Hand-over after my visit to the city's housing company. It can't fill its night guard shifts and is putting out a tender for a six-wheel outdoor security patrol robot. The robot follows set routes around estates and garages, sends live pictures, lets residents call the control room and talk, and returns to its dock by itself. Plan for 100 a year. Each figure below becomes an acceptance test.

**Getting about**
- Gates are 800 mm clear and goods lifts 1.3 m deep. Garage pipes leave 1.9 m of headroom, whatever the cameras are doing.
- Their van's tail lift takes 130 kg.
- It must do 2 m/s, climb 15 degree ramps and 50 mm kerbs, and turn round on a 2.2 m path.
- One charge lasts an 8 hour shift. Their chargers are 48 V, and they allow 200 W average draw.
- It stays out in all weather: IP55, -10 to 40 °C.

**Seeing**
- The day and thermal cameras weigh 0.6 kg together. Their lenses sit at least 1.4 m up.
- They turn round and round without unwinding and look from straight up to straight down, at 45 degrees a second sideways and 30 up and down.
- The control room also wants a view all round while those cameras look elsewhere.

**People**
- A 150 N shove at camera height must not topple it on level ground.
- From full speed it stops within 1 m on the level. It holds on a ramp without power.
- If it touches someone at creeping speed, only something soft may reach them before it has stopped, ramps included.
- Staff can stop it by hand, and push it aside when it is dead.

**Upkeep**
- One technician with hand tools swaps a battery or wheel on site. Nothing swapped there weighs over 15 kg.

We are a small machine-building shop. We have no injection moulding machines or stamping presses, and our deburring drum won't take large sheets.

The designer's answer:

I size everything at the 130 kg limit, but check the shove at the 100 kg I expect.

**1. What ramps and kerbs ask of the wheels**
- A 15° ramp pulls back with 130·9.81·sin 15° = 330 N. That is 330·0.165/6 = 9.1 N m at each 330 mm wheel. Hub motors rated 15 N m, 40 N m peak, cover it.
- At a 50 mm kerb the front pair needs 2·213 N·tan 46° = 440 N from the four wheels behind. That is 18 N m each, for a moment, and a grip of 0.52. With 200 mm wheels the same kerb needs 740 N and a grip of 0.87, which wet paving won't give.

**2. Turning on a narrow path**
- Steered front wheels at 35° on this 740 mm wheelbase sweep at least 2·(740/tan 35° + 350) = 2.8 m. Too wide.
- Driving the two sides at different speeds turns on the spot, but six plain tyres scrub. The four end tyres resist with 4·213·0.7·0.37 = 221 N m, or 20 N m per wheel on a 600 mm track. That is over the rating at every turn.
- So the rear pair are omni wheels with 24 free rollers each, and only the front and middle pairs have block tyres. The tail swings round a point midway between those two axles, and the tyres resist with 4·213·0.7·0.185 = 110 N m, or 10 N m per wheel. The farthest point is 784 mm from that centre, so it needs 1.57 m.
- Block tyres on the front pair alone would not scrub, but parked across a 15° ramp they would need a grip of 330/411 = 0.8. Four need 330/822 = 0.4.

**3. Six wheels on uneven ground**
- Each wheel hangs on a milled 6061 arm, 140 mm long, that swings 10° each way: 140·sin 10° = 24 mm up and down.
- The front arms lead and the others trail. A trailing front arm would put its pivot 80 mm ahead of the tub.
- At three times the static load (640 N), the 20 mm stub axle sees about 83 N m at its shoulder: 83,000/785 = 106 MPa. Quenched and tempered 42CrMo4 yields at about 750 MPa, so it carries that even if the shoulder's notch trebles it. The two 6004 bearings, 62 mm apart, see up to 1.7 kN.

**4. Eight hours, carried low**
- 200 W for 8 h is 1,600 Wh. A 48 V 40 Ah pack holds 1,920 Wh; 30 Ah holds 1,440 and fails.
- The 11 kg pack lies in a bent aluminium tub, its underside 192 mm above the ground, and slides out through a rear door. The electronics stand on a deck above it.

**5. A mast that doesn't lean on the covers**
- The covers must lift off for service, so they can't carry the mast. A welded frame of 30 × 30 × 1.5 steel tube does.
- For the structure I take a 210 N push at head height. At the mast's foot that is 210·0.852 = 179 N m. A 110 × 3 tube has a section modulus of 26,300 mm³, so it sees 7 MPa.
- The 154 mm foot passes the 156 mm ring in the roof, so the mast lifts out through the roof with its head on, and the cover can then follow.

**6. A head that turns for ever and survives hands**
- Two pods sit at the ends of one tilt shaft. A slip ring in the hollow pan spindle lets the head turn endlessly.
- Both axes use the same 50:1 worm drive. Its 4.1° lead angle holds position without a brake if friction stays above tan 4.1° = 0.07. Greased and shaken it may not; unless a test shows it does, the steppers must stay energised.
- Tilt must lift the cameras, 0.6·9.81·0.044 = 0.26 N m, and a little more for their mounts and windows. A 20 m/s gust (240 Pa) that catches only one upended pod asks 240·0.216·0.109·0.119 = 0.7 N m of pan. The drives are rated 2.5 N m.
- The worm wheels slip at 6 N m, so a wrenched head breaks no teeth. A pin stops tilt at 92.6° each way, before the sun shields reach the window ring.
- The 210 N push puts up to 210·0.077/0.014 + 105 = 1,260 N on a 6007 pan bearing, whose static rating is about 10 kN.
- Four fixed cameras in the ring below look out 90° apart.

**7. Stopping near people**
- Six spring-applied brakes of 12 N m give 6·12/0.165 = 436 N. They set when power is lost. Hand levers latch them open for pushing. The power board pulls them off at full voltage and then holds them at half, where each takes 1.5 W instead of 6.
- Soft contact edges lead the face by 29 mm. Above 0.05 m/s the safety controller must trip unless the way ahead is reported clear. The model has no lead for that report yet; the scanner asked for below must give it. It is never reported clear during a turn on the spot, so half a turn takes 19 s. Docking is slow too.
- A limit of 0.25 m/s would do on the level, where 5 mm to switch, 12.5 mm of delay and 9.3 mm of braking make 27 mm. Down a 15° ramp braking alone would take 38 mm.
- From 0.05 m/s down that ramp, the robot gains 2.54·0.03 = 0.08 m/s before the brakes set. Then 5 mm to switch, 3.6 mm of delay and 0.126²/(2·0.82) = 9.7 mm of braking make 18 mm. With brakes a tenth weak it is 25 mm.
- Down ramps the driving computer keeps to 1 m/s, by the route's map and the inertial unit. The stop then takes 0.05 + 0.71 = 0.76 m.
- At a grip of 0.6 the wheels can push a wall with about 770 N. The 6 mm S355 bumper bar then sees about 265 MPa at its lead hole, counted as a frame with fixed legs, and yields at 355.

**8. Rain and hot air through the same openings**
- Two rear fans blow in through filters, and air leaves by slots in the cover. Under each row a gutter catches the water. Its weeps pass about 17 l/min a side; a test jet brings 12.5.
- Flat foam gaskets close on hard stops at two thirds of their free thickness.
- ABS moves on the steel frame by about 256·68·10⁻⁶·50 = 0.9 mm. The shells' top screws stand in slots with 1.25 mm each way and are only snugged. The side screws stand in round holes, which locate the shells, so the flanges must flex a little there.

**9. Making 100 a year without injection moulds**
- Tub, deck, cover and hatches: 5052-H32 sheet, laser cut; all but the flat hatches are bent. Large edges are brushed by hand.
- Front and rear shells: ABS, vacuum formed from 6 and 4 mm sheet, with 1.5° and 3° of draft and rounded inside corners.
- Pedestal, gutters, mast collar and camera carrier: printed ASA, since they have hollows and ledges that sheet can't give.
- Arms, worm blocks and head lid: milled. Spindles, hubs and cartridges: turned.
- Worm wheels: bronze, hobbed as plain helical gears, since we can't cut a throat. They touch the worm over less width and need running in.
- Bought: hub motors, wheels, dampers, battery, lidar, sonars, cameras, computers, drive and safety controllers.

**10. Cables**
- Motor leads run along the arms, rise in a loop and plug into the tub's wall.
- Mast leads part at a connector in the mast's foot. Pod leads pass through the tilt shaft with slack for a quarter turn each way. Ties and clips still have to be laid out.

**Order of assembly**
1. Weld and coat tub, upper frame and mast.
2. Bolt bumpers, cross bars and stub axles to the tub; slide on the finished arms and plug in the motors.
3. Fit deck, electronics and upper frame.
4. Fit out both shells on the bench and screw them on.
5. Bolt on the mast, lower the cover over it, then the collar; fit the ring base and its cameras on top.
6. Build the head on the bench, join it to the window ring and fix it with three screws.
7. Fit wheels, battery and door; test the stop circuit; close the hatches.

**Service**
- A wheel is four M8 screws, once the side edge asked for below is off; hand tools must do for that too.
- The battery is two M6 and six M4 screws.

**Check against the brief**
The model below still lacks the longer soft edges, the safety scanner with its new controller and tilt sensor, the battery heater and the faster motors asked for here; all of them hold up its release.
- Width 800 mm: 704 without the side edges; with them, to be tested at a gate. Length 1.3 m: met, 1,149, which leaves 151 for moving the end edges out.
- Headroom 1.9 m: met, 1.69 m with the pods at their worst tilt.
- Mass 130 kg: about 100 kg estimated, perhaps 115. To be weighed.
- 2 m/s: **missed** narrowly; the motors' 116 rpm gives 2.00 m/s, with no slack, and a loaded tyre rolls on a smaller radius. A faster motor must be asked of the maker.
- 15° ramp: met, 9.1 of 15 N m. 50 mm kerb: to be tested wet.
- Turning in 2.2 m: met, 1.57 m. With edges out to 1.3 m by 800 mm the tail ends 842 mm behind the centre of the turn, which needs 2·√(842² + 400²) = 1.86 m. The scrub, 10 of 15 N m, is to be tested.
- 8 hours, 200 W, 48 V: to be tested. The electronics' average of 125 W (with everything on they draw more), the brakes' 9 W and rolling at 39 W make 173 W. At full voltage the brakes would take 36 W and fill the 200 W. The 27 W saved must cover the tyres' scrub in turns and the safety scanner. The motors' order asks for brakes that may be held at half voltage. Aged to 80%, the pack holds 1,536 Wh: enough for 173 W, but not for 200, so it must then be replaced or start out larger.
- IP55 and -10 to 40 °C: to be tested. Hub motors, contact edges, sonars, fan filters, panel switches and the charging socket are listed without a rating and must be ordered to IP55. **Missed** for charging in frost: lithium cells can't be charged below 0 °C, so the pack needs a heater, which the model lacks.
- Camera payload 0.6 kg: met, 0.26 N m and a little more, of 2.5. Lens height 1.4 m: met, 1.55 m level and 1.47 m looking straight down.
- Endless pan, and tilt from straight up to straight down: met, though straight down they see the robot's own roof. Speeds: set at 60 and 40 degrees a second; torque at speed to be tested.
- View all round: to be tested; the four ring cameras stand 90° apart, so each lens must cover at least 90°.
- Live pictures, calls and docking: router, call button, loudspeaker with microphone and charge contacts are on board; to be tested. The dock itself still has to be drawn.
- 150 N shove: met on paper, to be tested. On stiff springs 100·9.81·300/1,560 = 189 N would tip it. The body leans by up to 24 mm in 300, so a centre of gravity 450 mm up shifts 36 mm and leaves 166 N.
- Stop within 1 m on the level: 0.1 + 0.6 = 0.70 m calculated; the delays are catalogue values, to be tested.
- Hold on a ramp: met facing up or down it, 436 N against 330. Parked across 15°: met on paper, to be tested wet. The omni wheels' rollers run free sideways, so the four block tyres hold it, with a grip of 330/822 = 0.4; the kerb asks for 0.52.
- Soft contact: to be tested at the edges, where the stop down a 15° ramp uses 18 of the 29 mm on catalogue delays. **Missed** outboard of the 306 mm edges, where a tyre or the shell can touch first, and at the sides, where the swinging tail has no soft edge. Soft edges must span the full width at both ends, clear of the front tyres, which reach 8 mm past the bumper bar, and run along both sides; their depth has to be worked out, and an 800 mm gate leaves only 48 mm a side. At 0.05 m/s on the wheels a tail that long swings at 0.05·842/300 = 0.14 m/s and covers 7 mm on the level before the brakes set; the side edges' depth must take that, the braking and the ramps.
- Stop by hand: met, by two buttons, both on the rear. Pushing aside: to be tested; all six brake levers must be latched open, and they sit behind the wheels, where the side edges must leave them in reach.
- One technician, 15 kg: met, 11 kg; a wheel change also needs a jack.

**Weak spots**
- Sonars and lidar are not safety-rated, yet they guard everything above creeping speed. An outdoor safety laser scanner must take this over, on a safety controller with two more two-channel inputs, for the scanner and the tilt sensor named below, as both present ones are taken; its place in the nose has to be found, and it must make do with the watts saved on the brakes.
- The 1 m/s limit down ramps lies with the driving computer, which is not safety-rated. Should it fail, the stop from 2 m/s at 130 kg takes 0.10 + 2.63 = 2.7 m. The new safety controller must take over this limit too, with a safety-rated tilt sensor.
- The mast hides about 25° behind the lidar. Reversing must stay at 0.05 m/s, or a second scanner must cover the rear.

design.py (build123d, millimetres) builds the pieces and their assembly, and ends with product, the parts list, where each made piece names the folder of its shop programs. Part 1 of 5:

FILE: design.py
"""Six-wheel outdoor security patrol robot. It looks along -y; +x is its own left."""
import math
from functools import cache

from build123d import *


# ---------------------------------------------------------------- running gear
WHEEL_R, WHEEL_X, TYRE_W, RIM_R = 165, 300, 104, 101.5  # tyre 100/65-8
TREAD_BLOCKS, ROLLER_PAIRS, OMNI_X = 38, 12, 304
AXLES_Y = (-335, 35, 405)
ARM_WAYS = (-1, 1, 1)  # the front arms lead, the others trail
ARM_L, ARM_SWING, ARM_R = 140, 10, 26
ARM_HUB_X, ARM_IN_X, ARM_OUT_X, ARM_END_X = 146, 178, 198, 220
ARM_SEAT, ARM_SEAT_W, ARM_BORE = 42, 12, 36  # two 6004 bearings
PIVOT_D, PIVOT_SEAT, PIVOT_THREAD, PIVOT_NUT = 20, 32, 20, 16
PIVOT_BAR_AF, DAMPER_BAR_AF, TUB_PLAY = 30, 19, 0.3  # cross bars and bumpers clear the coated tub, whose walls give as they are bolted
DAMPER_AT, DAMPER_L, DAMPER_X, EYE_W, EYE_THREAD = 95, 165, 165, 12, 12
DAMPER_STROKE = DAMPER_AT * math.sin(math.radians(ARM_SWING))
SPRING_TOP, SPRING_L = 24, 101
AXLE_D, AXLE_FLATS, AXLE_END_X, TORQUE_AT, TORQUE_T = 16, 12, 158, 24, 4
BRAKE_D, BRAKE_X = 125, 212
RELEASE_L, RELEASE_X = 100, 220  # the brake's hand lever
BOSS_R, GLAND_X, GLAND_END = 22, 205, 32  # the motor's lead leaves between the arm and the brake
HUB_D, HUB_IN_X, HUB_OUT_X, WHEEL_PCD, WHEEL_DISC = 160, 256, 330, 70, 6

# ---------------------------------------------------------------- tub, bumpers, battery
TUB_T, TUB_X, TUB_FLANGE_X, TUB_Z, TUB_TOP = 2.5, 140, 178, 140, 365
TUB_Y, WALL_INSET, WALL_T = (-395, 480), 5, 2
BUMPER_Z, BUMPER_H, BUMPER_T, BUMPER_OUT, BUMPER_LEG = 164, 28, 6, 97, 159
BUMPER_BOLTS = (25, 49)  # from the tub's end
EDGE_W, EDGE_D, EDGE_RAIL = 306, 40, 8  # the edges lead the face by 29, the front tyres by 32 and the rear wheels by 47
EDGE_BOLT_X, EDGE_SLEEVE, BUSH_D, DRAIN_D = 100, 16, 7, 10
OUTLET_AT, OUTLET_Z, OUTLET_D, OUTLET_DEPTH, LOOP_X, LOOP_L, ELBOW_L = 30, 320, 20, 14, 192, 85, 32  # the motors' sockets and leads
BATTERY, BATTERY_Y, BATTERY_PIN = (230, 390, 120), 155, (70, 28)
HANDLE_X, HANDLE_Z, HANDLE_BAR = 100, 206, 16
TRAY_Z, TRAY_T, TRAY_END, PLUG_Z, DOCK_PLUG_X = 192, 2, 420, 254, -92
GUIDE_H, GUIDE_PLAY = 24, 1.5  # the tray's sides keep the pack within 1.5 of its line, and its pins catch 3.5
DOOR_Z, DOOR_W, DOOR_H, DOOR_LAP, DOOR_T, CHARGER_BOLT_X = 254, 270, 160, 16, 3, 60

# ---------------------------------------------------------------- deck and upper frame
DECK_T, DECK_BEND, DECK_X, DECK_RIM_Z, DECK_TAIL = 2.5, 4, 296, 472, (266, 526)
DECK_NOSE = [(146, -460), (146, -400), (198, -400)]
DECK_Z = TUB_TOP + DECK_T
TUBE, TUBE_WALL, RAIL_X, RAIL_TOP, POST_Y = 30, 1.5, 160, 690, 30
SILL_BOLTS_Y, DECK_BOLTS_Y, RIVET_NUT_D = (-150, -50, 150, 320), (-372, 460), 9
BULKHEAD_T, BULKHEAD_BAND, BULKHEAD_WINDOWS = 3, 20, ((-215, 50), (0, 84), (215, 50))
MOTOR_WAY_X, BATTERY_WAY, CHARGE_WAY, SIGNAL_WAY = 100, (60, 388), (-60, 388), (0, 388)

# ---------------------------------------------------------------- covers
SHELL_T, SHELL_DRAFT, SHELL_BLEND, CREASE_BLEND = 3, 1.5, 4, 5
SEAM_Y, REAR_SEAM_Y = -210, 408
FRONT_SHEET, REAR_SHEET = (720, 755, 405), (740, 655, 505)  # the forming frames: width, height and middle
HOOD_X, HOOD_Z, BROW_Z, CHEEK_X, CHEEK_Z = 280, 710, 486, 197, 418
FACE_Y, FACE_Z, FACE_LEAN = -503, 505, 17.5
CHIN_Y, CHIN_Z, CHIN_LEAN = -498, 490, 13
NOSE_X, NOSE_Y, NOSE_Z = 160, -492, (174, 370)
WELL_X, WELL_Y, WELL_Z, SHELL_BOTTOM = 210, -385, 325, 150
ARCH_Y, ARCH_Z, FLANGE_Z, TYRE_CUT = (-366, -236), 236, 202, (240, 318)
FLOOR_CUT_X, FLOOR_CUT_Y, FLOOR_CUT_Z = 148, -398, 200
PANEL_W, PANEL_H, PANEL_Z, PANEL_T = 526, 188, 606, 3
SCREEN_W, SCREEN_H = 304, 166
DISPLAY_BOLTS, LAMP_BOLT, EAR_T, STUD_FOOT, STUD_FOOT_T = (172, 60), 56, 8, 19, 1.2
SLOT_W, SLOT_H, SLOT_Z, LAMP_X, LAMP_W, LAMP_H = 368, 40, 447, 116, 78, 20
SONAR_X, SONAR_Z, SONAR_PITCH, SONAR_D, SIDE_SONAR_AT = 228, 465, 28, 22, (-440, 474)
SPEAKER_AT, BUTTON_AT = (-193, -340), (181, -349)
GRILLE_R, GRILLE_HOLE, GRILLE_SLOT = 41, 9, (26, 4)  # a hexagon of six slots, with a hole at each corner
SPEAKER_R, SPEAKER_RIM, SPEAKER_DROP, SPEAKER_LEAN, SPEAKER_LIP, SPEAKER_BED = 52.5, 6, 12, 10, 2.5, 0.15  # the loudspeaker leans toward its drain
SPOUT_TURN, SPOUT_AT, SPOUT_D, SPOUT_H, SPOUT_SOCKET = 220, 60, 15, 36, 12
HOSE_BORE, HOSE_D, HOSE_L, HOSE_HOLE = 6, 9, 260, 9.2  # it ends under the right cheek
ANTENNA, ANTENNA_AT = (90, 46, 14), (195, -392)  # under the plastic hood, where it sees the sky
SEAM_TOP_X, SEAM_TOP_Z, SEAM_SIDE_X, SEAM_SIDE_Z = (137, 256), 717.5, 288.5, (467, 646)
SEAM_SLOT = 6.5  # the top screws stand in slots and are only snugged, so that the shells can grow and shrink on the steel
REAR_Y, REAR_KNEE_Z = 535, 600
STOP_AT, FAN_AT, REAR_SONAR_AT = (200, 555), (110, 500), (215, 440)  # x and z
ISOLATOR_Z, SOCKET_Z, RESET_AT, FAN_PITCH = 555, 470, (65, 562), 71.5
COVER_T, COVER_X, COVER_Z, COVER_Y = 2, 298, 726, (-226, 418)
COVER_TOP_X, BEVEL, LIP_Z, LIP_X, LIP_TAB = (272, 250), 48, 437, (330, 312), 16
COVER_BOLTS_Y, COVER_BOLT_Z = (-160, 100, 360), 457
VENTS, VENT_Y, VENT_PITCH, VENT_W, VENT_L = 5, 245, 35, 14, 50
GUTTER_L, GUTTER_X, GUTTER_Z, GUTTER_T, GUTTER_FALL = 169, 212, 646, 2, 2  # a gutter is bonded in under each row of vents
BAFFLE_X, WEIR_Z, AIRWAYS, AIRWAY_PITCH, AIRWAY_W, AIRWAY_H = 243, 692, 10, 16, 13, (22, 26)
WEEP_Z, WEEP_L, WEEP_H = 649, 22, 5  # 530 mm2 a side: 43 under the weir they pass 17 l/min, and an IPX5 jet brings 12.5
VENT_MIDDLE = VENT_Y + (VENTS - 1) * VENT_PITCH / 2
HATCH_AT, HATCH_W, HATCH_H, HATCH_LAP = (85, 562), 460, 168, 22
FOAM_T, FOAM_GAP, GASKET_T, GASKET_GAP, STANDOFF_D = 3, 2, 1.5, 1, 7.1  # foam seals, free and fitted: squeezed by a third
SKIRT_T, SKIRT_GAP, SKIRT_LAP = 8, 5.5, 12  # the foam strips between the shells and the deck
STRIP_W, STRIP_H, STRIP_GAP = 8, 12, 5.8  # the foam strips round the deck, against the bulkheads and the cover
BEACON_AT, BEACON_W, BEACON_D, BEACON_BOLT = (120, 222), 196, 112, 60
BEACON_WAY, BEACON_RECESS = 16, 3

# ---------------------------------------------------------------- lidar
LIDAR_Y, LIDAR_D, LIDAR_Z, LIDAR_TOP, CAP_D = -345, 108, 816, 912, 146
PEDESTAL_R, PEDESTAL_STEP, PEDESTAL_TOP = 110, 772, 828
PEDESTAL_BOLTS = [(x, y) for x in (-70, 70) for y in (-45, 55)]
LIDAR_PEG_X, LIDAR_LEAD_Y, SEAT_T, BRACKET_T, BRACKET_BOLT = 40, 30, 6, 3, (60, 672)
LIDAR_LAND, LIDAR_GASKET_W, CUP_DRAIN = 44, 7, 4  # the lidar bears on the land, inside its gasket
LIDAR_LEADS = ((-4.5, 3), (3.5, 5))  # x and diameter of its supply and network leads

# ---------------------------------------------------------------- mast and window ring
MAST_Y, MAST_D, MAST_WALL, MAST_TOP, MAST_SONAR_Z = -88, 110, 3, 1366, 1284
PLATE_T, PLATE_BORE, FOOT_D, FOOT_T, FOOT_PCD, FOOT_BORE = 8, 120, 154, 10, 142, 50  # the foot passes the cover's hole
COLLAR_R, COLLAR_H = 84, 36
UPSTAND_R, UPSTAND_T, UPSTAND_H, ROOF_LAP, SEALANT_BED = 80, 2, 5, 12, 1  # the roof ring, which rises through the roof under the collar
COLLAR_BORE_R, COLLAR_SHELF_R = 81.5, 75
COLLAR_SCREW_Z, CONNECTOR_PCD, CONNECTOR_UP, CONNECTOR_DOWN, LEAD_R = 13, 62, 28, 52, 12
MAST_CORD, MAST_GROOVE, MAST_GROOVE_Z = 4, 3.2, 26  # the collar's O-ring, squeezed by a fifth
MAST_Z = RAIL_TOP + PLATE_T + FOOT_T
PLUG_PCD, PLUG_BORE, PLUG_H = 56, 36, 14
HEAD_SOCKET_D, GROMMET_GRIP = 14, 0.4  # the mast's grommet is 3 % tight on the socket and 2 % in its hole
RING_D, BAND_Z, RING_Z, RING_TOP = 142, 1362, 1389, 1469
RING_BORE, RING_SPIGOT, RING_SPIGOT_BORE, RING_FLOOR, RING_ROOF = 124, 14, 110, 1374, 1459
WINDOWS, WINDOW_W, WINDOW_H, WINDOW_Z, PANE_R, PANE_T = 8, 30, 44, 1437, 64.5, 3
FACET_Z, FACET_DEPTH = 1385, 4  # each window lies in a flat that leans in toward the top
CARRIER_R, CARRIER_PCD, MODULE_W, MODULE_BOLT = 42, 96, 28, 10.5
NECK_D, NECK_TOP = 122, 1493
NECK_SPIGOT, NECK_Z, NECK_PCD, SPINDLE_PCD, SLIP_PCD = 96, 1452, 110, 52, 31

# ---------------------------------------------------------------- pan-tilt head
PAN = 7.2
HEAD_W, HEAD_Z, HEAD_TOP, TILT_Z = 120, 1495, 1618, 1560
HEAD_D, HEAD_WALL, FLOOR_T, SKIM = 160, 6, 10, 1  # the tube is milled where floor and cartridges fit
FLOOR_TOP = HEAD_Z + FLOOR_T
PAN_BEARING_Z, PAN_HUB_PCD, FLOOR_BOLT_Y = 1469, 71, 55
LID_BOLT, LID_RIM, LID_H, LID_LIP, LID_PLAY = (57, 62), 4, 8, 1, 0.8
MODULE, TEETH, WORM_D, WORM_H, GEAR_BORE, GEAR_W = 1, 50, 14, 22, 30, 10
WORM_X = (MODULE * TEETH + WORM_D) / 2
LEAD, LEAD_ANGLE, BACKLASH = math.pi * MODULE, math.degrees(math.atan(MODULE / WORM_D)), 0.05
GEAR_Z, GEAR_GRUB_Z = 7, 14  # above the face that the worm block stands on
CLUTCH_D, CLUTCH_BORE, CLUTCH_LAND, CLUTCH_W = 36, 34, 3, 6.5  # the tolerance ring between each wheel and its hub
BLOCK_FAR, BLOCK_NEAR, CHEEK_T, NEMA_W, NEMA_PITCH = -19, 26, 8, 42, 31  # NEMA 17
NEMA_SHAFT, SHIM_T = 24, 0.5
BLOCK_BOLTS = [(WORM_X - 9, BLOCK_NEAR + 4), (WORM_X + 9, BLOCK_NEAR + 4), (WORM_X, BLOCK_FAR - 4)]
FOOT_BOLTS, BLOCK_FOOT = [(WORM_X + 15, -12), (WORM_X + 15, 14)], 3.5
BLOCK_DOWELS, DOWEL_D, DOWEL_L = [(WORM_X + 9, -15), (WORM_X + 16, 20.5)], 3, 10  # they set the centre distance
DOWEL_SLOT = 4  # the block's second dowel stands in a slot that points at the first
TIP_RELIEF_D, TIP_RELIEF_H = 6, 1  # room under the block for the tips of two cartridge screws
READER_BOLTS, READER_EAR = [(-45, -5), (-45, 5)], 6
CARTRIDGE_D, CARTRIDGE_FLANGE, CARTRIDGE_PCD, TILT_BEARING_X, WAVE_H = 48, 66, 57, 48, 1
STOP_PIN_D, STOP_PIN_L, STOP_PIN_X, STOP_PIN_TIP = 6, 16, 41.5, 22  # it hangs under the tilt shaft
STOP_BAR, STOP_RISE, STOP_NOTCH, STOP_BOLT_Y = (15, 92, 20), 4, 28, 40  # the pin meets the bar just past each end of the tilt range
TILT_STOP = 90 + math.degrees(math.asin((STOP_RISE - STOP_PIN_D / 2) / STOP_PIN_TIP))
POD_X, POD_W, POD_H, POD_BOLT, LENS_Z, LENS_D = 119, 94, 114, (41.5, 40), -9, 58
POD_L, POD_WALL, POD_PLATE, POD_HUB_PCD, POD_HUB_T = 176, 4, 6, 38, 11
POD_IN_X = POD_X - POD_W / 2
POD_GRUB_X = POD_IN_X + POD_WALL + 6
SLED_BOLTS_Y, SLED_W, SLED_L, SLED_H = (-66, -30), 30, 60, 15
DESICCANT = (60, 40, 8)  # a pack inside each back plate keeps the windows from fogging
SHIELD_L, SHIELD_GAP, SHIELD_DROP, SHIELD_BEND, SHIELD_LIP, SHIELD_LIP_ANGLE = 216, 7, 36, 16, 10, 50
SHIELD_BOLTS = [(0, -70), (0, 70), (-28, 0), (28, 0)]
WIPER_AT, WIPER_SWEEP, FILL_AT, FILL_W, FILL_H = (-28, 41), 66, (8, 47), 46, 13
LIGHT_SENSOR_AT, PINHOLE_AT = (40, 50), (35, 29)

# ---------------------------------------------------------------- electronics
BOARD_T, STANDOFF = 1.6, 7.5
CASES = {  # length, width, height, and each copy's x, y and turn on the deck
    "Drive controller": ((140, 90, 40), [(0, -335, 0), (0, 65, 0), (0, 458, 0)]),
    "Computer": ((170, 115, 60), [(-70, 275, 90), (70, 275, 90)]),
    "Main fuse": ((80, 36, 34), [(235, 320, 90)]),
    "Board fuse": ((80, 36, 34), [(196, 320, 90)]),
    "Contactor": ((60, 60, 66), [(235, 185, 90)]),
    "Branch fuses": ((100, 50, 34), [(0, 144, 0)]),
    "Safety controller": ((110, 80, 45), [(-72, -150, 0)]),
    "Converter 12 V": ((120, 70, 32), [(235, 30, 90)]),
    "Converter 24 V": ((90, 70, 32), [(235, -125, 90)]),
    "Ethernet switch": ((140, 80, 32), [(-235, 290, 90)]),
    "Router": ((120, 80, 34), [(-235, 90, 90)]),
    "Inertial unit": ((44, 44, 24), [(-235, -110, 90)]),
}
SOCKET_D, SOCKET_H = 13, 6
SOCKETS = {  # keyed sockets on top of each unit
    "Drive controller": {"right": (-58, 0), "left": (58, 0), "supply": (30, 36), "can in": (-30, 36), "can front": (-30, -36), "can rear": (-10, 36), "host": (10, 36),
                         "torque off": (30, -36), "encoders": (0, -36)},
    "Computer": {"supply": (-75, 44), "host": (-75, 22), "aux": (-75, 0), "cameras 1": (-75, -22), "cameras 2": (-75, -44), "network": (75, 30), "can": (75, 0)},
    "Main fuse": {"in": (28, 0), "out": (-28, 0)},
    "Board fuse": {"in": (28, 0), "out": (-28, 0)},
    "Contactor": {"in": (18, 15), "return": (0, 18), "tap": (18, -15), "coil": (0, -20), "mirror": (-18, -18), "out": (-18, 0), "minus": (-18, 18)},
    "Branch fuses": {"in": (40, 12), "minus": (40, -12), "front": (-15, -16), "middle": (-40, 14), "rear": (0, 16)},
    "Safety controller": dict(zip(("edge 1", "speed", "torque off 1", "supply", "edge 2", "status", "levers", "channel B", "stop 1", "charger", "torque off 2", "channel A",
                                   "reset", "stop 2", "torque off 3", "mirror"), [(x, y) for y in (-30, -10, 10, 30) for x in (-42, -14, 14, 42)])),
    "Converter 12 V": {"in": (-50, 15), "out": (-50, -15)},
    "Converter 24 V": {"in": (-36, 15), "out": (36, 15)},
    "Ethernet switch": {"supply": (-60, -20), "zoom": (-60, 5), "thermal": (-40, -32), "lidar": (-15, -32), "computer 1": (10, -32), "computer 2": (35, -32), "router": (-40, 32)},
    "Router": {"supply": (-50, -25), "network": (50, -25), "cellular 1": (-50, 0), "cellular 2": (-50, 25), "gnss": (50, 25)},
    "Inertial unit": {"usb": (0, 0)},
}
POWER_BOARD, POWER_AT = (130, 90), (72, -150)
POWER_PORTS = {"supply": (54, 24), "12 V converter": (54, -4), "24 V converter": (54, -24), "release": (38, 37), **{f"brake {k + 1}": (14 * k - 48, 37) for k in range(6)}}
POWER_PORTS |= {"24 V": (46, -37), "head": (32, -37), "safety": (16, -37), "channel B": (0, -37), "channel A": (-16, -37), "coil": (-32, -37), "run": (-46, -37), "levers": (-59, 24)}
IO_BOARD, IO_AT = (200, 90), (-30, -50)
IO_PORTS = dict(zip(("supply", "computer 1", "computer 2", "switch", "router", "display", "lidar", "can", "button"), [(78 - 19.5 * k, 36) for k in range(9)]))
IO_PORTS |= dict(zip(("lamps", "beacons", "ring lamps", "fans", "sonar 1", "sonar 2", "sonar 3", "sonar 4", "sonar 5"), [(78 - 19.5 * k, -36) for k in range(9)]))
IO_PORTS |= {"sonar 6": (92, -14), "sonar 7": (92, 14), "battery": (-92, 28), "run": (-92, 14), "status": (-92, -14), "dock": (-92, -28)}
HEAD_BOARD, HEAD_BOARD_X, HEAD_SPACER = (56, 132), 22, 4
HEAD_PORTS = {"supply": (0, 58), "pan motor": (-22, 34), "tilt motor": (-22, -34), "pan encoder": (20, 14), "tilt encoder": (20, -14), "zoom pod": (-22, -12), "thermal pod": (-22, 12)}

PITCH = {2: 0.4, 3: 0.5, 4: 0.7, 5: 0.8, 6: 1, 8: 1.25, 10: 1.5, 12: 1.75}
CLEAR = {2: 2.4, 3: 3.4, 4: 4.5, 5: 5.5, 6: 6.6, 8: 9, 10: 10.5}
TIGHT = 0.02  # what a seat is under its bearing
SINK = {3: 6.9, 4: 9.2}  # for ISO 10642 heads
CLINCH = {4: (5.4, 7.9, 2), 5: (6.4, 8.7, 2), 6: (8.7, 11, 4)}
X, Y, Z = Vector(1, 0, 0), Vector(0, 1, 0), Vector(0, 0, 1)
SIDES = (-1, 1)
CUT = Mode.SUBTRACT
UP = (Align.CENTER, Align.CENTER, Align.MIN)


# ================================================================ sketches, holes and places
def tan(angle):
    return math.tan(math.radians(angle))


def at(point, axis=Z, x=None):
    """A place with its z along the axis."""
    return Plane(point, x_dir=x or (Y if abs(Vector(axis).X) > 0.9 else X), z_dir=axis).location


def circle(pcd, count, start=0):
    return [(pcd / 2 * math.cos(a), pcd / 2 * math.sin(a)) for a in (math.radians(start + 360 * k / count) for k in range(count))]


def corners(x, y):
    return [(s * x, t * y) for s in SIDES for t in SIDES]


def mirrored(half):
    return half + [(-x, *rest) for x, *rest in half[::-1] if x]


def outline(points, inset=0):
    """A polygon from (x, y) or (x, y, corner radius)."""
    face = Face(Wire.make_polygon([p[:2] for p in points]))
    for x, y, *radius in points:
        if radius and radius[0]:
            face = face.fillet_2d(radius[0], [face.vertices().sort_by_distance((x, y, 0))[0]])
    if inset:
        face = Face(face.outer_wire().offset_2d(-inset, Kind.INTERSECTION))
    return face if face.normal_at().Z > 0 else -face


def strip(points, t, r):
    """The section of bent sheet: the points follow one face, and the metal lies to their left."""
    spots = [Vector(*p) for p in points]
    ways = [(b - a).normalized() for a, b in zip(spots, spots[1:])]
    near, far = [], []
    for p, u, v in zip(spots, ways[:1] + ways, ways + ways[-1:]):
        q, turn = p + Z.cross(u + v) * (t / (1 + u.dot(v))), u.cross(v).Z
        radii = (0, 0) if abs(turn) < 1e-6 else (r + t, r) if turn > 0 else (r, r + t)
        near.append((p.X, p.Y, radii[0]))
        far.append((q.X, q.Y, radii[1]))
    return outline(near + far[::-1])


def turn(profile, mode=Mode.ADD):
    """Revolves a half section of (radius, z) about z."""
    revolve(Plane.XZ * outline(profile), Axis.Z, mode=mode)


def sleeve(bore, d, z0, z1, edge=0.3):
    """The half section of a ring with all four edges broken."""
    a, b = bore / 2, d / 2
    return [(a + edge, z0), (b - edge, z0), (b, z0 + edge), (b, z1 - edge), (b - edge, z1), (a + edge, z1), (a, z1 - edge), (a, z0 + edge)]


def drill(places, d, depth, tap=False, sink=0):
    """Holes down from each place. tap: a blind thread, drilled deeper and to a point; sink: the countersink's diameter."""
    r = d / 2
    side = [(sink / 2, 0.2), (sink / 2, 0), (r, r - sink / 2)] if sink else [(r, 0.2)]
    side.append((r, -depth))
    if tap:
        core, deep = r - PITCH[d] / 2, depth + 2.5 * PITCH[d]
        side += [(core, -depth), (core, -deep), (0, -deep - core / tan(59))]
    else:
        side.append((0, -depth))
    bit = Solid.revolve(Plane.XZ * outline([(0, 0.2), *side]), 360, Axis.Z)
    with Locations(*places):
        add(bit, mode=CUT)


def seen(place, x=0, y=0, z=0):
    """Where a point of a placed piece lies."""
    return (place * Pos(x, y, z)).position


def way(place, axis=Z):
    return seen(place, *axis) - place.position


def under(places, depth):
    """The same places on the far side of a sheet, looking away from it."""
    return [p * Pos(0, 0, -depth) * Rot(180, 0, 0) for p in places]


def facing(points, z, axis=Z):
    """Places at one height, looking up or down."""
    return [at((*p, z), axis) for p in points]


def lifted(places, height):
    return [p * Pos(0, 0, height) for p in places]


WHEEL_BOLTS, MAST_BOLTS, PLUG_BOLTS = circle(WHEEL_PCD, 4, 45), circle(FOOT_PCD, 8, 22.5), circle(PLUG_PCD, 4, 45)
SPINDLE_BOLTS, SLIP_BOLTS, CONNECTOR_BOLTS = circle(SPINDLE_PCD, 4, 45), circle(SLIP_PCD, 3), circle(CONNECTOR_PCD, 4, 45)
PAN_HUB_BOLTS, POD_HUB_BOLTS = circle(PAN_HUB_PCD, 4, 75), circle(POD_HUB_PCD, 4, 45)
MOTOR_BOLTS, FAN_BOLTS = corners(NEMA_PITCH / 2, NEMA_PITCH / 2), corners(FAN_PITCH / 2, FAN_PITCH / 2)

# A corner's z runs outward from the robot's middle along the pivot, its x from the pivot to the axle.
PIVOTS_Y = [y - w * ARM_L for y, w in zip(AXLES_Y, ARM_WAYS)]
CORNERS = [at((0, y, WHEEL_R), s * X, w * Y) for y, w in zip(PIVOTS_Y, ARM_WAYS) for s in SIDES]
AXLES = [c * Pos(ARM_L, 0, 0) for c in CORNERS]
EYES = [Pos(0, 0, DAMPER_L) * c * Pos(DAMPER_AT, 0, 0) for c in CORNERS]
DAMPERS = [Pos(seen(e, z=DAMPER_X)) for e in EYES]
OUTLETS = [Pos(0, 0, OUTLET_Z - WHEEL_R) * a * Pos(OUTLET_AT, 0, TUB_X) for a in AXLES]
DRAINS = [Pos(0, y, TUB_Z + TUB_T) for y in (TUB_Y[0] + 45, TUB_Y[1] - 45)]
BUMPERS = [Pos(0, TUB_Y[0], BUMPER_Z), Pos(0, TUB_Y[1], BUMPER_Z) * Rot(0, 0, 180)]
BUMPER_HOLES = [at((s * TUB_X, y, 0), s * X) for s in SIDES for y in BUMPER_BOLTS]
EDGE_HOLES = [at((s * EDGE_BOLT_X, 0, 0), Y) for s in SIDES]
BATTERY_ENDS = [BATTERY_Y + s * BATTERY[1] / 2 for s in SIDES]
BATTERY_PINS = [at((s * BATTERY_PIN[0], BATTERY_ENDS[0], TRAY_Z + BATTERY_PIN[1]), -Y) for s in SIDES]
DOOR_BOLTS = [(k * (DOOR_W - DOOR_LAP) / 2, s * (DOOR_H - DOOR_LAP) / 2) for k in (-1, 0, 1) for s in SIDES]
DOOR = at((0, TUB_Y[1] - WALL_INSET, DOOR_Z), Y)
DOOR_HOLES = [DOOR * Pos(*p) for p in DOOR_BOLTS]
BATTERY_BOLTS = [(s * HANDLE_X, DOOR_Z - HANDLE_Z) for s in SIDES]
BATTERY_HOLES = [DOOR * Pos(*p, FOAM_GAP) for p in BATTERY_BOLTS]
SILL_HOLES = [Pos(s * RAIL_X, y, DECK_Z) for s in SIDES for y in SILL_BOLTS_Y]
DECK_HOLES = [Pos(s * RAIL_X, y, DECK_Z) for s in SIDES for y in DECK_BOLTS_Y]
DECK_WAYS = [Pos(s * MOTOR_WAY_X, g.position.Y, DECK_Z) for s, g in zip(SIDES * 3, OUTLETS)] + [Pos(*p, DECK_Z) for p in (BATTERY_WAY, CHARGE_WAY, SIGNAL_WAY)]
FRAME_Y = (SEAM_Y + BULKHEAD_T, REAR_SEAM_Y - BULKHEAD_T)
SEAM_HOLES = [at((x, SEAM_Y - SHELL_T, z), -Y) for x, z in mirrored([(x, SEAM_TOP_Z) for x in SEAM_TOP_X] + [(SEAM_SIDE_X, z) for z in SEAM_SIDE_Z])]
REAR_HOLES = [at((x, REAR_SEAM_Y + SHELL_T, z), Y) for x, z in mirrored([(SEAM_TOP_X[0], SEAM_TOP_Z)] + [(SEAM_SIDE_X, z) for z in SEAM_SIDE_Z])]
BRACKET_HOLES = [at((s * BRACKET_BOLT[0], FRAME_Y[0], BRACKET_BOLT[1]), Y) for s in SIDES]
COVER_HOLES = [at((s * COVER_X, y, COVER_BOLT_Z), s * X) for s in SIDES for y in COVER_BOLTS_Y]
HATCHES = [at((s * COVER_X, *HATCH_AT), s * X) for s in SIDES]
HATCH_BOLTS = [(k * (HATCH_W - HATCH_LAP) / 4, s * (HATCH_H - HATCH_LAP) / 2) for k in range(-2, 3) for s in (-1, 0, 1) if s or abs(k) == 2]
HATCH_HOLES = [h * Pos(*p) for h in HATCHES for p in HATCH_BOLTS]
BEACONS = [Pos(s * BEACON_AT[0], BEACON_AT[1], COVER_Z) for s in SIDES]
BEACON_HOLES = [b * Pos(s * BEACON_BOLT, 0) for b in BEACONS for s in SIDES]
FACE = Pos(0, FACE_Y + (PANEL_Z - FACE_Z) * tan(FACE_LEAN), PANEL_Z) * Rot(90 - FACE_LEAN, 0, 0)
CHIN = Pos(0, CHIN_Y + (CHIN_Z - SLOT_Z) * tan(CHIN_LEAN), SLOT_Z) * Rot(90 + CHIN_LEAN, 0, 0)
DISPLAY_HOLES = [FACE * Pos(*p) for p in corners(*DISPLAY_BOLTS)]
LAMPS = [CHIN * Pos(s * LAMP_X, 0) for s in SIDES]
LAMP_HOLES = [p * Pos(s * LAMP_BOLT, 0) for p in LAMPS for s in SIDES]
MAST = Pos(0, MAST_Y, 0)
SADDLE_Y = MAST_D / 2 + 3.5
FRONT_SONARS = [at((s * SONAR_X, FACE_Y, SONAR_Z), -Y, Z) for s in SIDES]
REAR_SONARS = [at((s * REAR_SONAR_AT[0], REAR_Y, REAR_SONAR_AT[1]), Y, Z) for s in SIDES]
SIDE_SONARS = [at((s * (HOOD_X - (SEAM_Y - SIDE_SONAR_AT[0]) * tan(SHELL_DRAFT)), *SIDE_SONAR_AT), (s, -tan(SHELL_DRAFT), 0), Z) for s in SIDES]
SONARS = [*FRONT_SONARS, at((0, MAST_Y - SADDLE_Y, MAST_SONAR_Z), -Y), *REAR_SONARS, *SIDE_SONARS]
STOPS = [at((s * STOP_AT[0], REAR_Y, STOP_AT[1]), Y) for s in SIDES]
FANS = [at((s * FAN_AT[0], REAR_Y, FAN_AT[1]), Y) for s in SIDES]
FAN_HOLES = [f * Pos(*p) for f in FANS for p in FAN_BOLTS]
ISOLATOR, SOCKET = at((0, REAR_Y, ISOLATOR_Z), Y), at((0, REAR_Y, SOCKET_Z), Y)
RESET, RELEASE = (at((s * RESET_AT[0], REAR_Y, RESET_AT[1]), Y) for s in SIDES)
PANEL_UNITS = [*STOPS, ISOLATOR, SOCKET, RESET, RELEASE]
CHARGER = DOOR * Pos(0, 0, FOAM_GAP + DOOR_T)


def on_hood(x, y):
    """A place on the hood, which falls toward the front by its draft."""
    return Pos(x, y, HOOD_Z - (SEAM_Y - y) * tan(SHELL_DRAFT)) * Rot(SHELL_DRAFT, 0, 0)


PEDESTAL = on_hood(0, LIDAR_Y)
PEDESTAL_HOLES = [on_hood(x, LIDAR_Y + y) for x, y in PEDESTAL_BOLTS]
SPEAKER_SEAT = on_hood(*SPEAKER_AT) * Pos(0, 0, -SHELL_T) * Rot(0, 0, SPOUT_TURN)
SPEAKER_FACE = Pos(0, 0, -SPEAKER_DROP) * Rot(0, SPEAKER_LEAN, 0)
SPEAKER = SPEAKER_SEAT * SPEAKER_FACE * Pos(0, 0, -SPEAKER_BED)
HOSE_END = SPEAKER_SEAT * at((SPOUT_AT, 0, SPOUT_SOCKET - SPOUT_H - HOSE_L), -Z)
ON_DECK = {name: [Pos(x, y, DECK_Z) * Rot(0, 0, a) for x, y, a in spots] for name, (_, spots) in CASES.items()}


def ear_holes(size):
    length, width, _ = size
    return corners(length / 2 + 6, width / 2 - 12) if width > 85 else [(s * (length / 2 + 6), 0) for s in SIDES]


def board_holes(size, *middle):
    return corners(size[0] / 2 - 5, size[1] / 2 - 5) + list(middle)


CASE_HOLES = [p * Pos(*h) for name, (size, _) in CASES.items() for p in ON_DECK[name] for h in ear_holes(size)]
POWER, IO = Pos(*POWER_AT, DECK_Z + STANDOFF), Pos(*IO_AT, DECK_Z + STANDOFF)
POWER_HOLES, IO_HOLES, HEAD_HOLES = board_holes(POWER_BOARD, (0, 0)), board_holes(IO_BOARD, *corners(29, 28)), board_holes(HEAD_BOARD, (0, 0))
BOARD_HOLES = [p * Pos(*h) for p, holes in ((POWER, POWER_HOLES), (IO, IO_HOLES)) for h in holes]
RING_WAYS = [Rot(0, 0, 360 * k / WINDOWS) * at((0, 0, WINDOW_Z), -Y) for k in range(WINDOWS)]
MODULE_BOLTS = [(s * MODULE_BOLT, s * MODULE_BOLT) for s in SIDES]

# In its own frame each worm drive has its wheel on z and its worm along y.
HEAD = MAST * Rot(0, 0, PAN)
DRIVES = [Pos(0, 0, FLOOR_TOP), at((HEAD_WALL - HEAD_W / 2, 0, TILT_Z), X, Z)]
WORM = at((WORM_X, 0, WORM_H), Y, X)
TILT_ENDS = [at((0, 0, TILT_Z), s * X) for s in SIDES]
FLOOR_HOLES = [at((x, y, HEAD_Z + 6), X * (x / abs(x))) for x, y in corners(HEAD_W / 2, FLOOR_BOLT_Y)]
CARTRIDGE_BOLTS = circle(CARTRIDGE_PCD, 4, 45)
TIP_RELIEFS = facing([(x, y) for x, y in CARTRIDGE_BOLTS if x > 0], 0, -Z)
STOP_BAR_AT = ((HEAD_W - STOP_BAR[0]) / 2 - HEAD_WALL, 0, TILT_Z + STOP_RISE + STOP_BAR[2] / 2)
STOP_BAR_HOLES = [at((HEAD_W / 2, s * STOP_BOLT_Y, STOP_BAR_AT[2]), X) for s in SIDES]
STOP_PIN = at((0, -STOP_PIN_TIP, STOP_PIN_X), -Y)
PODS = [Pos(-POD_X, 0, TILT_Z), Pos(POD_X, 0, TILT_Z)]
POD_END = POD_L / 2 + GASKET_GAP
POD_FRONTS = [p * at((0, -POD_END, 0), -Y) for p in PODS]
POD_BACKS = [p * at((0, POD_END, 0), Y) for p in PODS]
LID_Z = HEAD_TOP + GASKET_GAP
HEAD_PCB = Pos(HEAD_BOARD_X, 0, LID_Z - 3 - HEAD_SPACER) * Rot(0, 180, 0)


# ================================================================ chassis
def make_tub():
    with BuildPart() as tub:
        half = [(TUB_X, TUB_Z), (TUB_X, TUB_TOP - TUB_T), (TUB_FLANGE_X, TUB_TOP - TUB_T)]
        section = strip([(-x, z) for x, z in half[::-1]] + half, TUB_T, TUB_T)
        extrude(Plane.XZ.offset(-TUB_Y[0]) * section, TUB_Y[1] - TUB_Y[0], dir=Y)
        drill(lifted(CORNERS, TUB_X), PIVOT_D + 0.3, 3)
        drill(lifted(EYES, TUB_X), CLEAR[10], 3)
        drill(OUTLETS, OUTLET_D + 0.3, 3)
        drill(DRAINS, DRAIN_D, 3)
        drill([b * h for b in BUMPERS for h in BUMPER_HOLES], CLEAR[8], 3)
        drill(lifted(DECK_HOLES, -DECK_T), CLINCH[6][0], 3)
        drill(lifted(SILL_HOLES, -DECK_T), CLEAR[6], 3)
    return tub.part


def make_front_wall():
    x, low = TUB_X - TUB_T - 0.2, TUB_Z + TUB_T
    with BuildPart() as wall:
        extrude(Plane.XZ * outline(mirrored([(x, TUB_TOP, 1), (x, low, TUB_T + 1)])), WALL_T, dir=Y)
        drill([at((0, 0, BUMPER_Z), -Y)], BUSH_D, 3)
    return wall.part


def make_rear_wall():
    with BuildPart() as wall:
        add(make_front_wall())
        with BuildSketch(at((0, 0, DOOR_Z), Y)):
            RectangleRounded(DOOR_W - 2 * DOOR_LAP, DOOR_H - 2 * DOOR_LAP, 3)
        extrude(amount=WALL_T, mode=CUT)
        drill([at((x, 0, DOOR_Z + z), -Y) for x, z in DOOR_BOLTS], STANDOFF_D, 3)
    return wall.part


def hatch_plate(w, h, t, bolts):
    with BuildPart() as plate:
        with BuildSketch():
            RectangleRounded(w, h, 14)
        extrude(amount=t)
        drill([(*p, t) for p in bolts], CLEAR[4], t + 1)
    return plate.part


def hatch_foam(w, h, lap, bolts):
    """The standoffs pass through it, and the plate is screwed down on them."""
    with BuildPart() as foam:
        with BuildSketch():
            RectangleRounded(w - 1, h - 1, 13.5)
            RectangleRounded(w - 2 * lap, h - 2 * lap, 3, mode=CUT)
        extrude(amount=FOAM_T)
        drill([(*p, FOAM_T) for p in bolts], STANDOFF_D, FOAM_T + 1)
    return foam.part


def make_battery_door():
    with BuildPart() as door:
        add(hatch_plate(DOOR_W, DOOR_H, DOOR_T, DOOR_BOLTS))
        drill([(s * CHARGER_BOLT_X, 0, DOOR_T) for s in SIDES] + [(*p, DOOR_T) for p in BATTERY_BOLTS], CLEAR[6], 4)
        drill([(0, 0, DOOR_T)], 20, 4)
    return door.part


def make_door_gasket():
    return hatch_foam(DOOR_W, DOOR_H, DOOR_LAP, DOOR_BOLTS)


BAR_END, PIVOT_TAP, STUD_TAP = TUB_X - TUB_T - TUB_PLAY, PIVOT_SEAT + PIVOT_THREAD + 5, 24
BAR_ENDS = [at((0, 0, s * BAR_END), s * Z) for s in SIDES]


def cross_bar(af, *seat):
    """The half section of a hexagon bar with chamfered ends."""
    end = [(0.6 * af, BAR_END - 0.06 * af), (af / 2, BAR_END), *(seat or [(0, BAR_END)])]
    return [(r, -z) for r, z in end[::-1]] + end


SEAT_FLOOR = BAR_END - PIVOT_SEAT - 1
PIVOT_BAR = cross_bar(PIVOT_BAR_AF, (PIVOT_D / 2 + 0.5, BAR_END), (PIVOT_D / 2, BAR_END - 0.5), (PIVOT_D / 2, SEAT_FLOOR), (0, SEAT_FLOOR))
DAMPER_BAR = cross_bar(DAMPER_BAR_AF)


def make_pivot_bar():
    with BuildPart() as bar:
        add(turned(PIVOT_BAR, PIVOT_BAR_AF))
        drill(BAR_ENDS, 12, PIVOT_TAP, tap=True)
    return bar.part


def make_damper_bar():
    with BuildPart() as bar:
        add(turned(DAMPER_BAR, DAMPER_BAR_AF))
        drill(BAR_ENDS, 10, STUD_TAP, tap=True)
    return bar.part


def make_swing_arm():
    with BuildPart() as arm:
        with BuildSketch(Plane.XY.offset(ARM_IN_X)):
            with Locations((ARM_L / 2, 0)):
                SlotCenterToCenter(ARM_L, 2 * ARM_R)
        extrude(amount=ARM_OUT_X - ARM_IN_X)
        with Locations((0, 0, ARM_HUB_X)):
            Cylinder(ARM_R, ARM_END_X - ARM_HUB_X, align=UP)
        pad = DAMPER_X + EYE_W / 2
        with Locations((DAMPER_AT, 0, pad)):
            Cylinder(9, ARM_IN_X - pad, align=UP)
        with BuildSketch(Plane.XY.offset(ARM_OUT_X)):
            with Locations((58, 0)):
                SlotOverall(54, 36)
        extrude(amount=-14, mode=CUT)
        drill([at((0, 0, ARM_END_X)), at((0, 0, ARM_HUB_X), -Z)], ARM_SEAT - TIGHT, ARM_SEAT_W, sink=ARM_SEAT + 1)
        drill([(0, 0, ARM_END_X)], ARM_BORE, ARM_END_X - ARM_HUB_X)
        drill([(ARM_L, 0, ARM_OUT_X)], AXLE_D + 0.5, 30)
        drill([(DAMPER_AT, 0, ARM_OUT_X)], 8, 30)
        drill([(ARM_L - TORQUE_AT, 0, ARM_OUT_X)], 6, 30)
    return arm.part


# The pivot bolt is a stub axle: its hexagon clamps the tub's wall to the cross bar, and the arm slides on afterwards.
BOLT_NECK, BOLT_JOURNAL, BOLT_END, BOLT_R = BAR_END - PIVOT_SEAT, ARM_END_X - 1.5, ARM_END_X + 10, PIVOT_D / 2 - 0.01
BOLT_TIP, STUD_TIP = BOLT_NECK - PIVOT_THREAD, TUB_X - 20
BOLT_AF, STUD_AF, RELIEF, FINE_RELIEF = 27, 19, 3.15, 2.5
PIVOT_BOLT = [(0, BOLT_TIP), (4.8, BOLT_TIP), (6, BOLT_TIP + 1.2), (6, BOLT_NECK - RELIEF), (4.7, BOLT_NECK - RELIEF), (4.7, BOLT_NECK), (9.3, BOLT_NECK), (BOLT_R, BOLT_NECK + 1.2), (BOLT_R, TUB_X),
              (16, TUB_X), (16, ARM_HUB_X - 2.4), (13.5, ARM_HUB_X - 1), (12.5, ARM_HUB_X - 1), (12.5, ARM_HUB_X), (BOLT_R, ARM_HUB_X), (BOLT_R, BOLT_JOURNAL - 1.2), (9.3, BOLT_JOURNAL),
              (6.85, BOLT_JOURNAL), (6.85, BOLT_JOURNAL + FINE_RELIEF), (PIVOT_NUT / 2, BOLT_JOURNAL + FINE_RELIEF), (PIVOT_NUT / 2, BOLT_END - 1), (7, BOLT_END), (0, BOLT_END)]
STUD_END = DAMPER_X - EYE_W / 2
DAMPER_STUD = [(0, STUD_TIP), (4, STUD_TIP), (5, STUD_TIP + 1), (5, TUB_X - RELIEF), (3.9, TUB_X - RELIEF), (3.9, TUB_X), (11.5, TUB_X), (11.5, STUD_END - 1.3), (9.2, STUD_END), (0, STUD_END)]
SPACER_ENDS, SPACER_MIDDLE, RIB_R = (ARM_HUB_X + ARM_SEAT_W, ARM_END_X - ARM_SEAT_W), (ARM_HUB_X + ARM_END_X) / 2, ARM_BORE / 2 - 0.25  # the rib centres it in the arm's bore
PIVOT_SPACER = [(10.6, SPACER_ENDS[0]), (13, SPACER_ENDS[0]), (13, SPACER_MIDDLE - 4), (RIB_R, SPACER_MIDDLE - 3), (RIB_R, SPACER_MIDDLE + 3), (13, SPACER_MIDDLE + 4), (13, SPACER_ENDS[1]),
                (10.6, SPACER_ENDS[1]), (10.1, SPACER_ENDS[1] - 0.5), (10.1, SPACER_ENDS[0] + 0.5)]


def turned(profile, hexagon=0):
    with BuildPart() as piece:
        turn(profile)
        if hexagon:
            with BuildSketch():
                RegularPolygon(hexagon / 2, 6, major_radius=False)
            extrude(amount=300, both=True, mode=Mode.INTERSECT)
    return piece.part


def make_pivot_bolt():
    return turned(PIVOT_BOLT, BOLT_AF)


def make_pivot_spacer():
    return turned(PIVOT_SPACER)


def make_damper_stud():
    with BuildPart() as stud:
        add(turned(DAMPER_STUD, STUD_AF))
        drill([(0, 0, STUD_END)], 8, EYE_THREAD + 1.5, tap=True)
    return stud.part

def make_torque_plate():
    with BuildPart() as plate:
        with BuildSketch():
            add(outline([(17, -17, 14), (17, 17, 14), (-10, 17, 10), (-TORQUE_AT - 8, 8, 5), (-TORQUE_AT - 8, -8, 5), (-10, -17, 10)]))
            with BuildSketch(mode=CUT):
                Circle(AXLE_D / 2 + 0.15)
                Rectangle(20, AXLE_FLATS + 0.2, mode=Mode.INTERSECT)
        extrude(amount=TORQUE_T)
        drill([(-TORQUE_AT, 0, TORQUE_T)], CLEAR[6], 5)
    return plate.part


def make_bumper_bar():
    """Each bar also takes a strap, to tow or lift the robot by."""
    x, back = TUB_X + TUB_PLAY + BUMPER_T, BUMPER_LEG - BUMPER_OUT
    with BuildPart() as bar:
        extrude(strip([(-x, back), (-x, -BUMPER_OUT), (x, -BUMPER_OUT), (x, back)], BUMPER_T, 10), BUMPER_H / 2, both=True)
        drill(lifted(BUMPER_HOLES, TUB_PLAY + BUMPER_T), CLEAR[8], BUMPER_T + 1)
        drill([Pos(0, BUMPER_T - BUMPER_OUT) * h for h in EDGE_HOLES], CLEAR[5], BUMPER_T + 1)
        drill([at((0, -BUMPER_OUT, 0), -Y)], 8, BUMPER_T + 1)
    return bar.part


def make_battery_tray():
    """The pack's round corners lead it in between the guides, over the rear pivot bar; its two pins enter the upright at the front, and the door holds its handle."""
    guide, low, front = BATTERY[0] / 2 + GUIDE_PLAY + TRAY_T, TRAY_Z - TRAY_T, BATTERY_ENDS[0] - 2 - TRAY_T
    with BuildPart() as tray:
        rails = strip(mirrored([(-TUB_X + TUB_T, low + GUIDE_H), (-guide, low + GUIDE_H), (-guide, low)]), TRAY_T, TRAY_T)
        extrude(Plane.XZ.offset(-TRAY_END) * rails, TRAY_END - front - 12, dir=-Y)
        extrude(Plane.YZ * strip([(front, low + 45), (front, low), (front + 20, low)], TRAY_T, TRAY_T), 90, both=True)
        with BuildSketch(Plane.XY.offset(low)):
            for ends in ((front + 40, BATTERY_ENDS[1] - 6), (BATTERY_ENDS[1] + 28, TRAY_END - 14)):
                add(outline(mirrored([(BATTERY[0] / 2 - 17, y, 10) for y in ends])))
        extrude(amount=TRAY_T, mode=CUT)
        drill(under(BATTERY_PINS, 0), 11, 5)
    return tray.part


def make_deck():
    front, rear = FRAME_Y[0] + 1, FRAME_Y[1] - 1
    tail_x, tail_y = DECK_TAIL
    with BuildPart() as deck:
        section = strip([(-DECK_X, DECK_RIM_Z), (-DECK_X, TUB_TOP), (DECK_X, TUB_TOP), (DECK_X, DECK_RIM_Z)], DECK_T, DECK_BEND)
        extrude(Plane.XZ.offset(-front) * section, rear - front, dir=Y)
        with BuildSketch(Plane.XY.offset(TUB_TOP)):
            add(outline(mirrored([(*p, 8) for p in DECK_NOSE] + [(DECK_NOSE[-1][0], front), (tail_x, front), (tail_x, tail_y, 16)])))
        extrude(amount=DECK_T)
        drill(SILL_HOLES + DECK_HOLES, CLEAR[6], 4)
        drill(CASE_HOLES, CLINCH[4][0], 4)
        drill(lifted(BOARD_HOLES, -STANDOFF), 4.2, 4)
        drill(DECK_WAYS, 22, 4)
        drill(lifted(COVER_HOLES, -COVER_T), CLINCH[5][0], 4)
    return deck.part


# ================================================================ upper frame
def frame_tube(length):
    with BuildPart() as tube:
        with BuildSketch():
            RectangleRounded(TUBE, TUBE, 2 * TUBE_WALL)
            RectangleRounded(TUBE - 2 * TUBE_WALL, TUBE - 2 * TUBE_WALL, TUBE_WALL, mode=CUT)
        extrude(amount=length)
    return tube.part


RAIL_L, POST_L = FRAME_Y[1] - FRAME_Y[0], RAIL_TOP - DECK_Z - 2 * TUBE
RAIL_VENT = at((0, TUBE / 2, POST_Y - FRAME_Y[0]), Y)  # lets the air out of the post while it is welded
SILL_NUTS = [at((0, TUBE / 2, y - FRAME_Y[0]), Y) for y in SILL_BOLTS_Y]


def make_top_rail():
    with BuildPart() as rail:
        add(frame_tube(RAIL_L))
        drill([RAIL_VENT], 5, 3)
    return rail.part


def make_sill():
    with BuildPart() as sill:
        add(frame_tube(RAIL_L))
        drill(SILL_NUTS, RIVET_NUT_D, 3, sink=RIVET_NUT_D + 1)
    return sill.part


def make_post():
    return frame_tube(POST_L)


def cover_top(y):
    """Half the width of the cover's flat top."""
    return COVER_TOP_X[0] + (COVER_TOP_X[1] - COVER_TOP_X[0]) * (y - COVER_Y[0]) / (COVER_Y[1] - COVER_Y[0])


def inside_cover(y, gap=FOAM_GAP, radius=4):
    """The upper corner of what stands inside the cover at y."""
    inset = COVER_T + gap
    x, z, top = COVER_X - inset, COVER_Z - inset, cover_top(y) - inset * tan(BEVEL / 2)
    return [(top, z, radius), (x, z - (x - top) * tan(BEVEL), radius)], x


def on_bulkhead(holes):
    return [at((h.position.X, 0, h.position.Z), -Y) for h in holes]


def bulkhead(y, holes):
    corner, x = inside_cover(y)
    side, over_sill = x - BULKHEAD_BAND, DECK_Z + TUBE + 6
    band = [(x - 50, RAIL_TOP - TUBE - 6, 20), (side, RAIL_TOP - TUBE - 36, 20), (side, over_sill, 20), (RAIL_X - 22, over_sill, 10), (RAIL_X - 42, DECK_Z + 16, 10)]
    with BuildPart() as plate:
        with BuildSketch(Plane.XZ):
            add(outline(mirrored(corner + [(x, DECK_Z, 2)])))
            add(outline(mirrored(band)), mode=CUT)
            for middle, width in BULKHEAD_WINDOWS:
                with Locations((middle, RAIL_TOP - 4)):
                    RectangleRounded(width, 36, 8, mode=CUT)
        extrude(amount=-BULKHEAD_T)
        drill(on_bulkhead(holes), 4, BULKHEAD_T + 1)
    return plate.part


def make_front_bulkhead():
    with BuildPart() as plate:
        add(bulkhead(FRAME_Y[0], SEAM_HOLES))
        drill(on_bulkhead(BRACKET_HOLES), CLEAR[5], BULKHEAD_T + 1)
    return plate.part


def make_rear_bulkhead():
    return bulkhead(REAR_SEAM_Y + SHELL_T, REAR_HOLES)


def make_mast_plate():
    with BuildPart() as plate:
        with BuildSketch():
            RectangleRounded(2 * RAIL_X + 10, FOOT_D + 10, 8)
            with Locations(*[(s * 114, 0) for s in SIDES]):
                RectangleRounded(56, 118, 12, mode=CUT)
            Circle(PLATE_BORE / 2, mode=CUT)
        extrude(amount=PLATE_T)
        drill([(*p, PLATE_T) for p in MAST_BOLTS], 6, PLATE_T + 1)
    return plate.part


# ================================================================ shells and covers
def block(half, side, edge, inset, seam=SEAM_Y, out=-Y, draft=SHELL_DRAFT):
    """One volume of a formed shell: a drafted section from the seam, cut to a side view, its front edges rounded."""
    with BuildPart() as volume:
        section = Plane.XZ.offset(10 * out.Y - seam) * outline(mirrored(half), inset - 10 * tan(draft))
        extrude(section, 330 if out.Y < 0 else 160, dir=out, taper=draft)
        extrude(Plane.YZ * outline(side, inset), 400, both=True, mode=Mode.INTERSECT)
        front = [f for f in volume.faces() if f.normal_at().dot(out) > 0.4]
        rim = [e for f in front for e in f.edges() if sum(e in g.edges() for g in front) == 1]
        fillet(rim, edge - inset)
    return volume.part


def draped(volumes, inset, seam, out, sheet):
    """The volumes on the plane of the flange, with every inside corner blended. At inset = SHELL_T it is the forming tool."""
    def hollow_edges(solid):
        beside = {}
        for face in solid.faces():
            for edge in face.edges():
                beside.setdefault(edge, []).append(face)
        for edge, faces in beside.items():
            spot = edge.position_at(0.5)
            a, b = faces[0].normal_at(spot), faces[-1].normal_at(spot)
            if a.dot(b) < 0.995 and solid.is_inside(spot + (a - b).normalized() * 0.3):
                yield edge

    width, height, middle = sheet
    with BuildPart() as skin:
        add(volumes)
        if creases := list(hollow_edges(skin.solid())):
            fillet(creases, CREASE_BLEND + inset)
        extrude(at(Vector(0, seam, middle) + out * (SHELL_T - inset), out) * outline(mirrored([(width / 2, height / 2), (width / 2, -height / 2)])), -30 + inset)
        fillet(list(hollow_edges(skin.solid())), SHELL_BLEND + inset)
    return skin.part


@cache
def front_skin(inset):
    hood = block([(HOOD_X, HOOD_Z, 28), (HOOD_X, CHEEK_Z, 28), (CHEEK_X, CHEEK_Z, 22), (CHEEK_X, BROW_Z, 6)],
                 [(0, 300), (FACE_Y, 300), (FACE_Y, FACE_Z, 30), (FACE_Y + 300 * tan(FACE_LEAN), FACE_Z + 300), (0, FACE_Z + 300)], 8, inset)
    chin = block([(224, 520, 20), (224, 430, 20), (146, 338, 20)],
                 [(0, 300), (CHIN_Y + (CHIN_Z - 300) * tan(CHIN_LEAN), 300), (CHIN_Y, CHIN_Z, 30), (CHIN_Y + 50 * tan(FACE_LEAN), CHIN_Z + 50), (0, CHIN_Z + 50)], 8, inset)
    nose = block([(NOSE_X, NOSE_Z[1], 26), (NOSE_X, NOSE_Z[0], 22)], [(0, 100), (NOSE_Y, 100), (NOSE_Y, 400), (0, 400)], 14, inset)
    well = block([(WELL_X, 450, 20), (WELL_X, 100, 20)], [(0, 50), (WELL_Y, 50), (WELL_Y, WELL_Z, 20), (WELL_Y - 140 * tan(32), WELL_Z + 140), (0, WELL_Z + 140)], 10, inset)
    return draped([hood, chin, nose, well], inset, SEAM_Y, -Y, FRONT_SHEET)


@cache
def rear_skin(inset):
    side = [(300, 250), (REAR_Y, 250), (REAR_Y, REAR_KNEE_Z, 60), (REAR_Y - 140 * tan(32), REAR_KNEE_Z + 140), (300, REAR_KNEE_Z + 140)]
    tail = block([(238, HOOD_Z, 24), (HOOD_X, 660, 24), (HOOD_X, 300, 24)], side, 14, inset, REAR_SEAM_Y, Y, 2 * SHELL_DRAFT)
    return draped([tail], inset, REAR_SEAM_Y, Y, REAR_SHEET)


def front_flange():
    corner, x = inside_cover(SEAM_Y)
    return outline(mirrored(corner + [(x, TYRE_CUT[1], 4), (*TYRE_CUT, 10), (TYRE_CUT[0], FLANGE_Z, 4)]))


def rear_flange():
    corner, x = inside_cover(REAR_SEAM_Y + SHELL_T)
    return outline(mirrored(corner + [(x, TUB_TOP)]))


def flange_slots(holes):
    """The slots for a flange's top screws, seen from the front."""
    with BuildSketch() as slots:
        with Locations(*[(h.position.X, SEAM_TOP_Z) for h in holes if h.position.Z > HOOD_Z]):
            SlotOverall(SEAM_SLOT, CLEAR[4])
    return slots.sketch


def side_holes(holes):
    """The round holes that locate a shell."""
    return [h for h in holes if h.position.Z < HOOD_Z]


def sonar_opening(spare=0.5):
    with BuildSketch() as opening:
        SlotCenterToCenter(SONAR_PITCH, SONAR_D + 2 * spare)
    return opening.face()


def front_openings():
    """The screen's, lamps' and sensors' openings, seen from the front."""
    with BuildSketch() as openings:
        with Locations((0, PANEL_Z - 0.5)):
            RectangleRounded(SCREEN_W + 4, SCREEN_H - 3, 4)
        with Locations(*[(s * LAMP_X, SLOT_Z) for s in SIDES]):
            SlotOverall(LAMP_W + 3, LAMP_H + 3)
        with Locations(*[Pos(s * SONAR_X, SONAR_Z) * Rot(0, 0, 90) for s in SIDES]):
            add(sonar_opening())
    return openings.sketch


def hood_openings():
    """The loudspeaker's grille, the call button's hole and the lidar's cable hole, seen from above."""
    with BuildSketch() as openings:
        with Locations(SPEAKER_AT):
            with PolarLocations(GRILLE_R, 6, 30):
                Circle(GRILLE_HOLE / 2)
            with PolarLocations(GRILLE_R * math.cos(math.radians(30)), 6):
                SlotOverall(*GRILLE_SLOT, rotation=90)
        with Locations(BUTTON_AT):
            Circle(11.3)
        with Locations((0, LIDAR_Y + LIDAR_LEAD_Y)):
            Circle(12)
    return openings.sketch


def rear_openings():
    with BuildSketch() as openings:
        with Locations(*[(p.position.X, p.position.Z) for p in PANEL_UNITS]):
            Circle(11.2)
        with Locations(*[(p.position.X, p.position.Z) for p in FANS]):
            Circle(38)
        with Locations(*[Pos(p.position.X, p.position.Z) * Rot(0, 0, 90) for p in REAR_SONARS]):
            add(sonar_opening())
    return openings.sketch
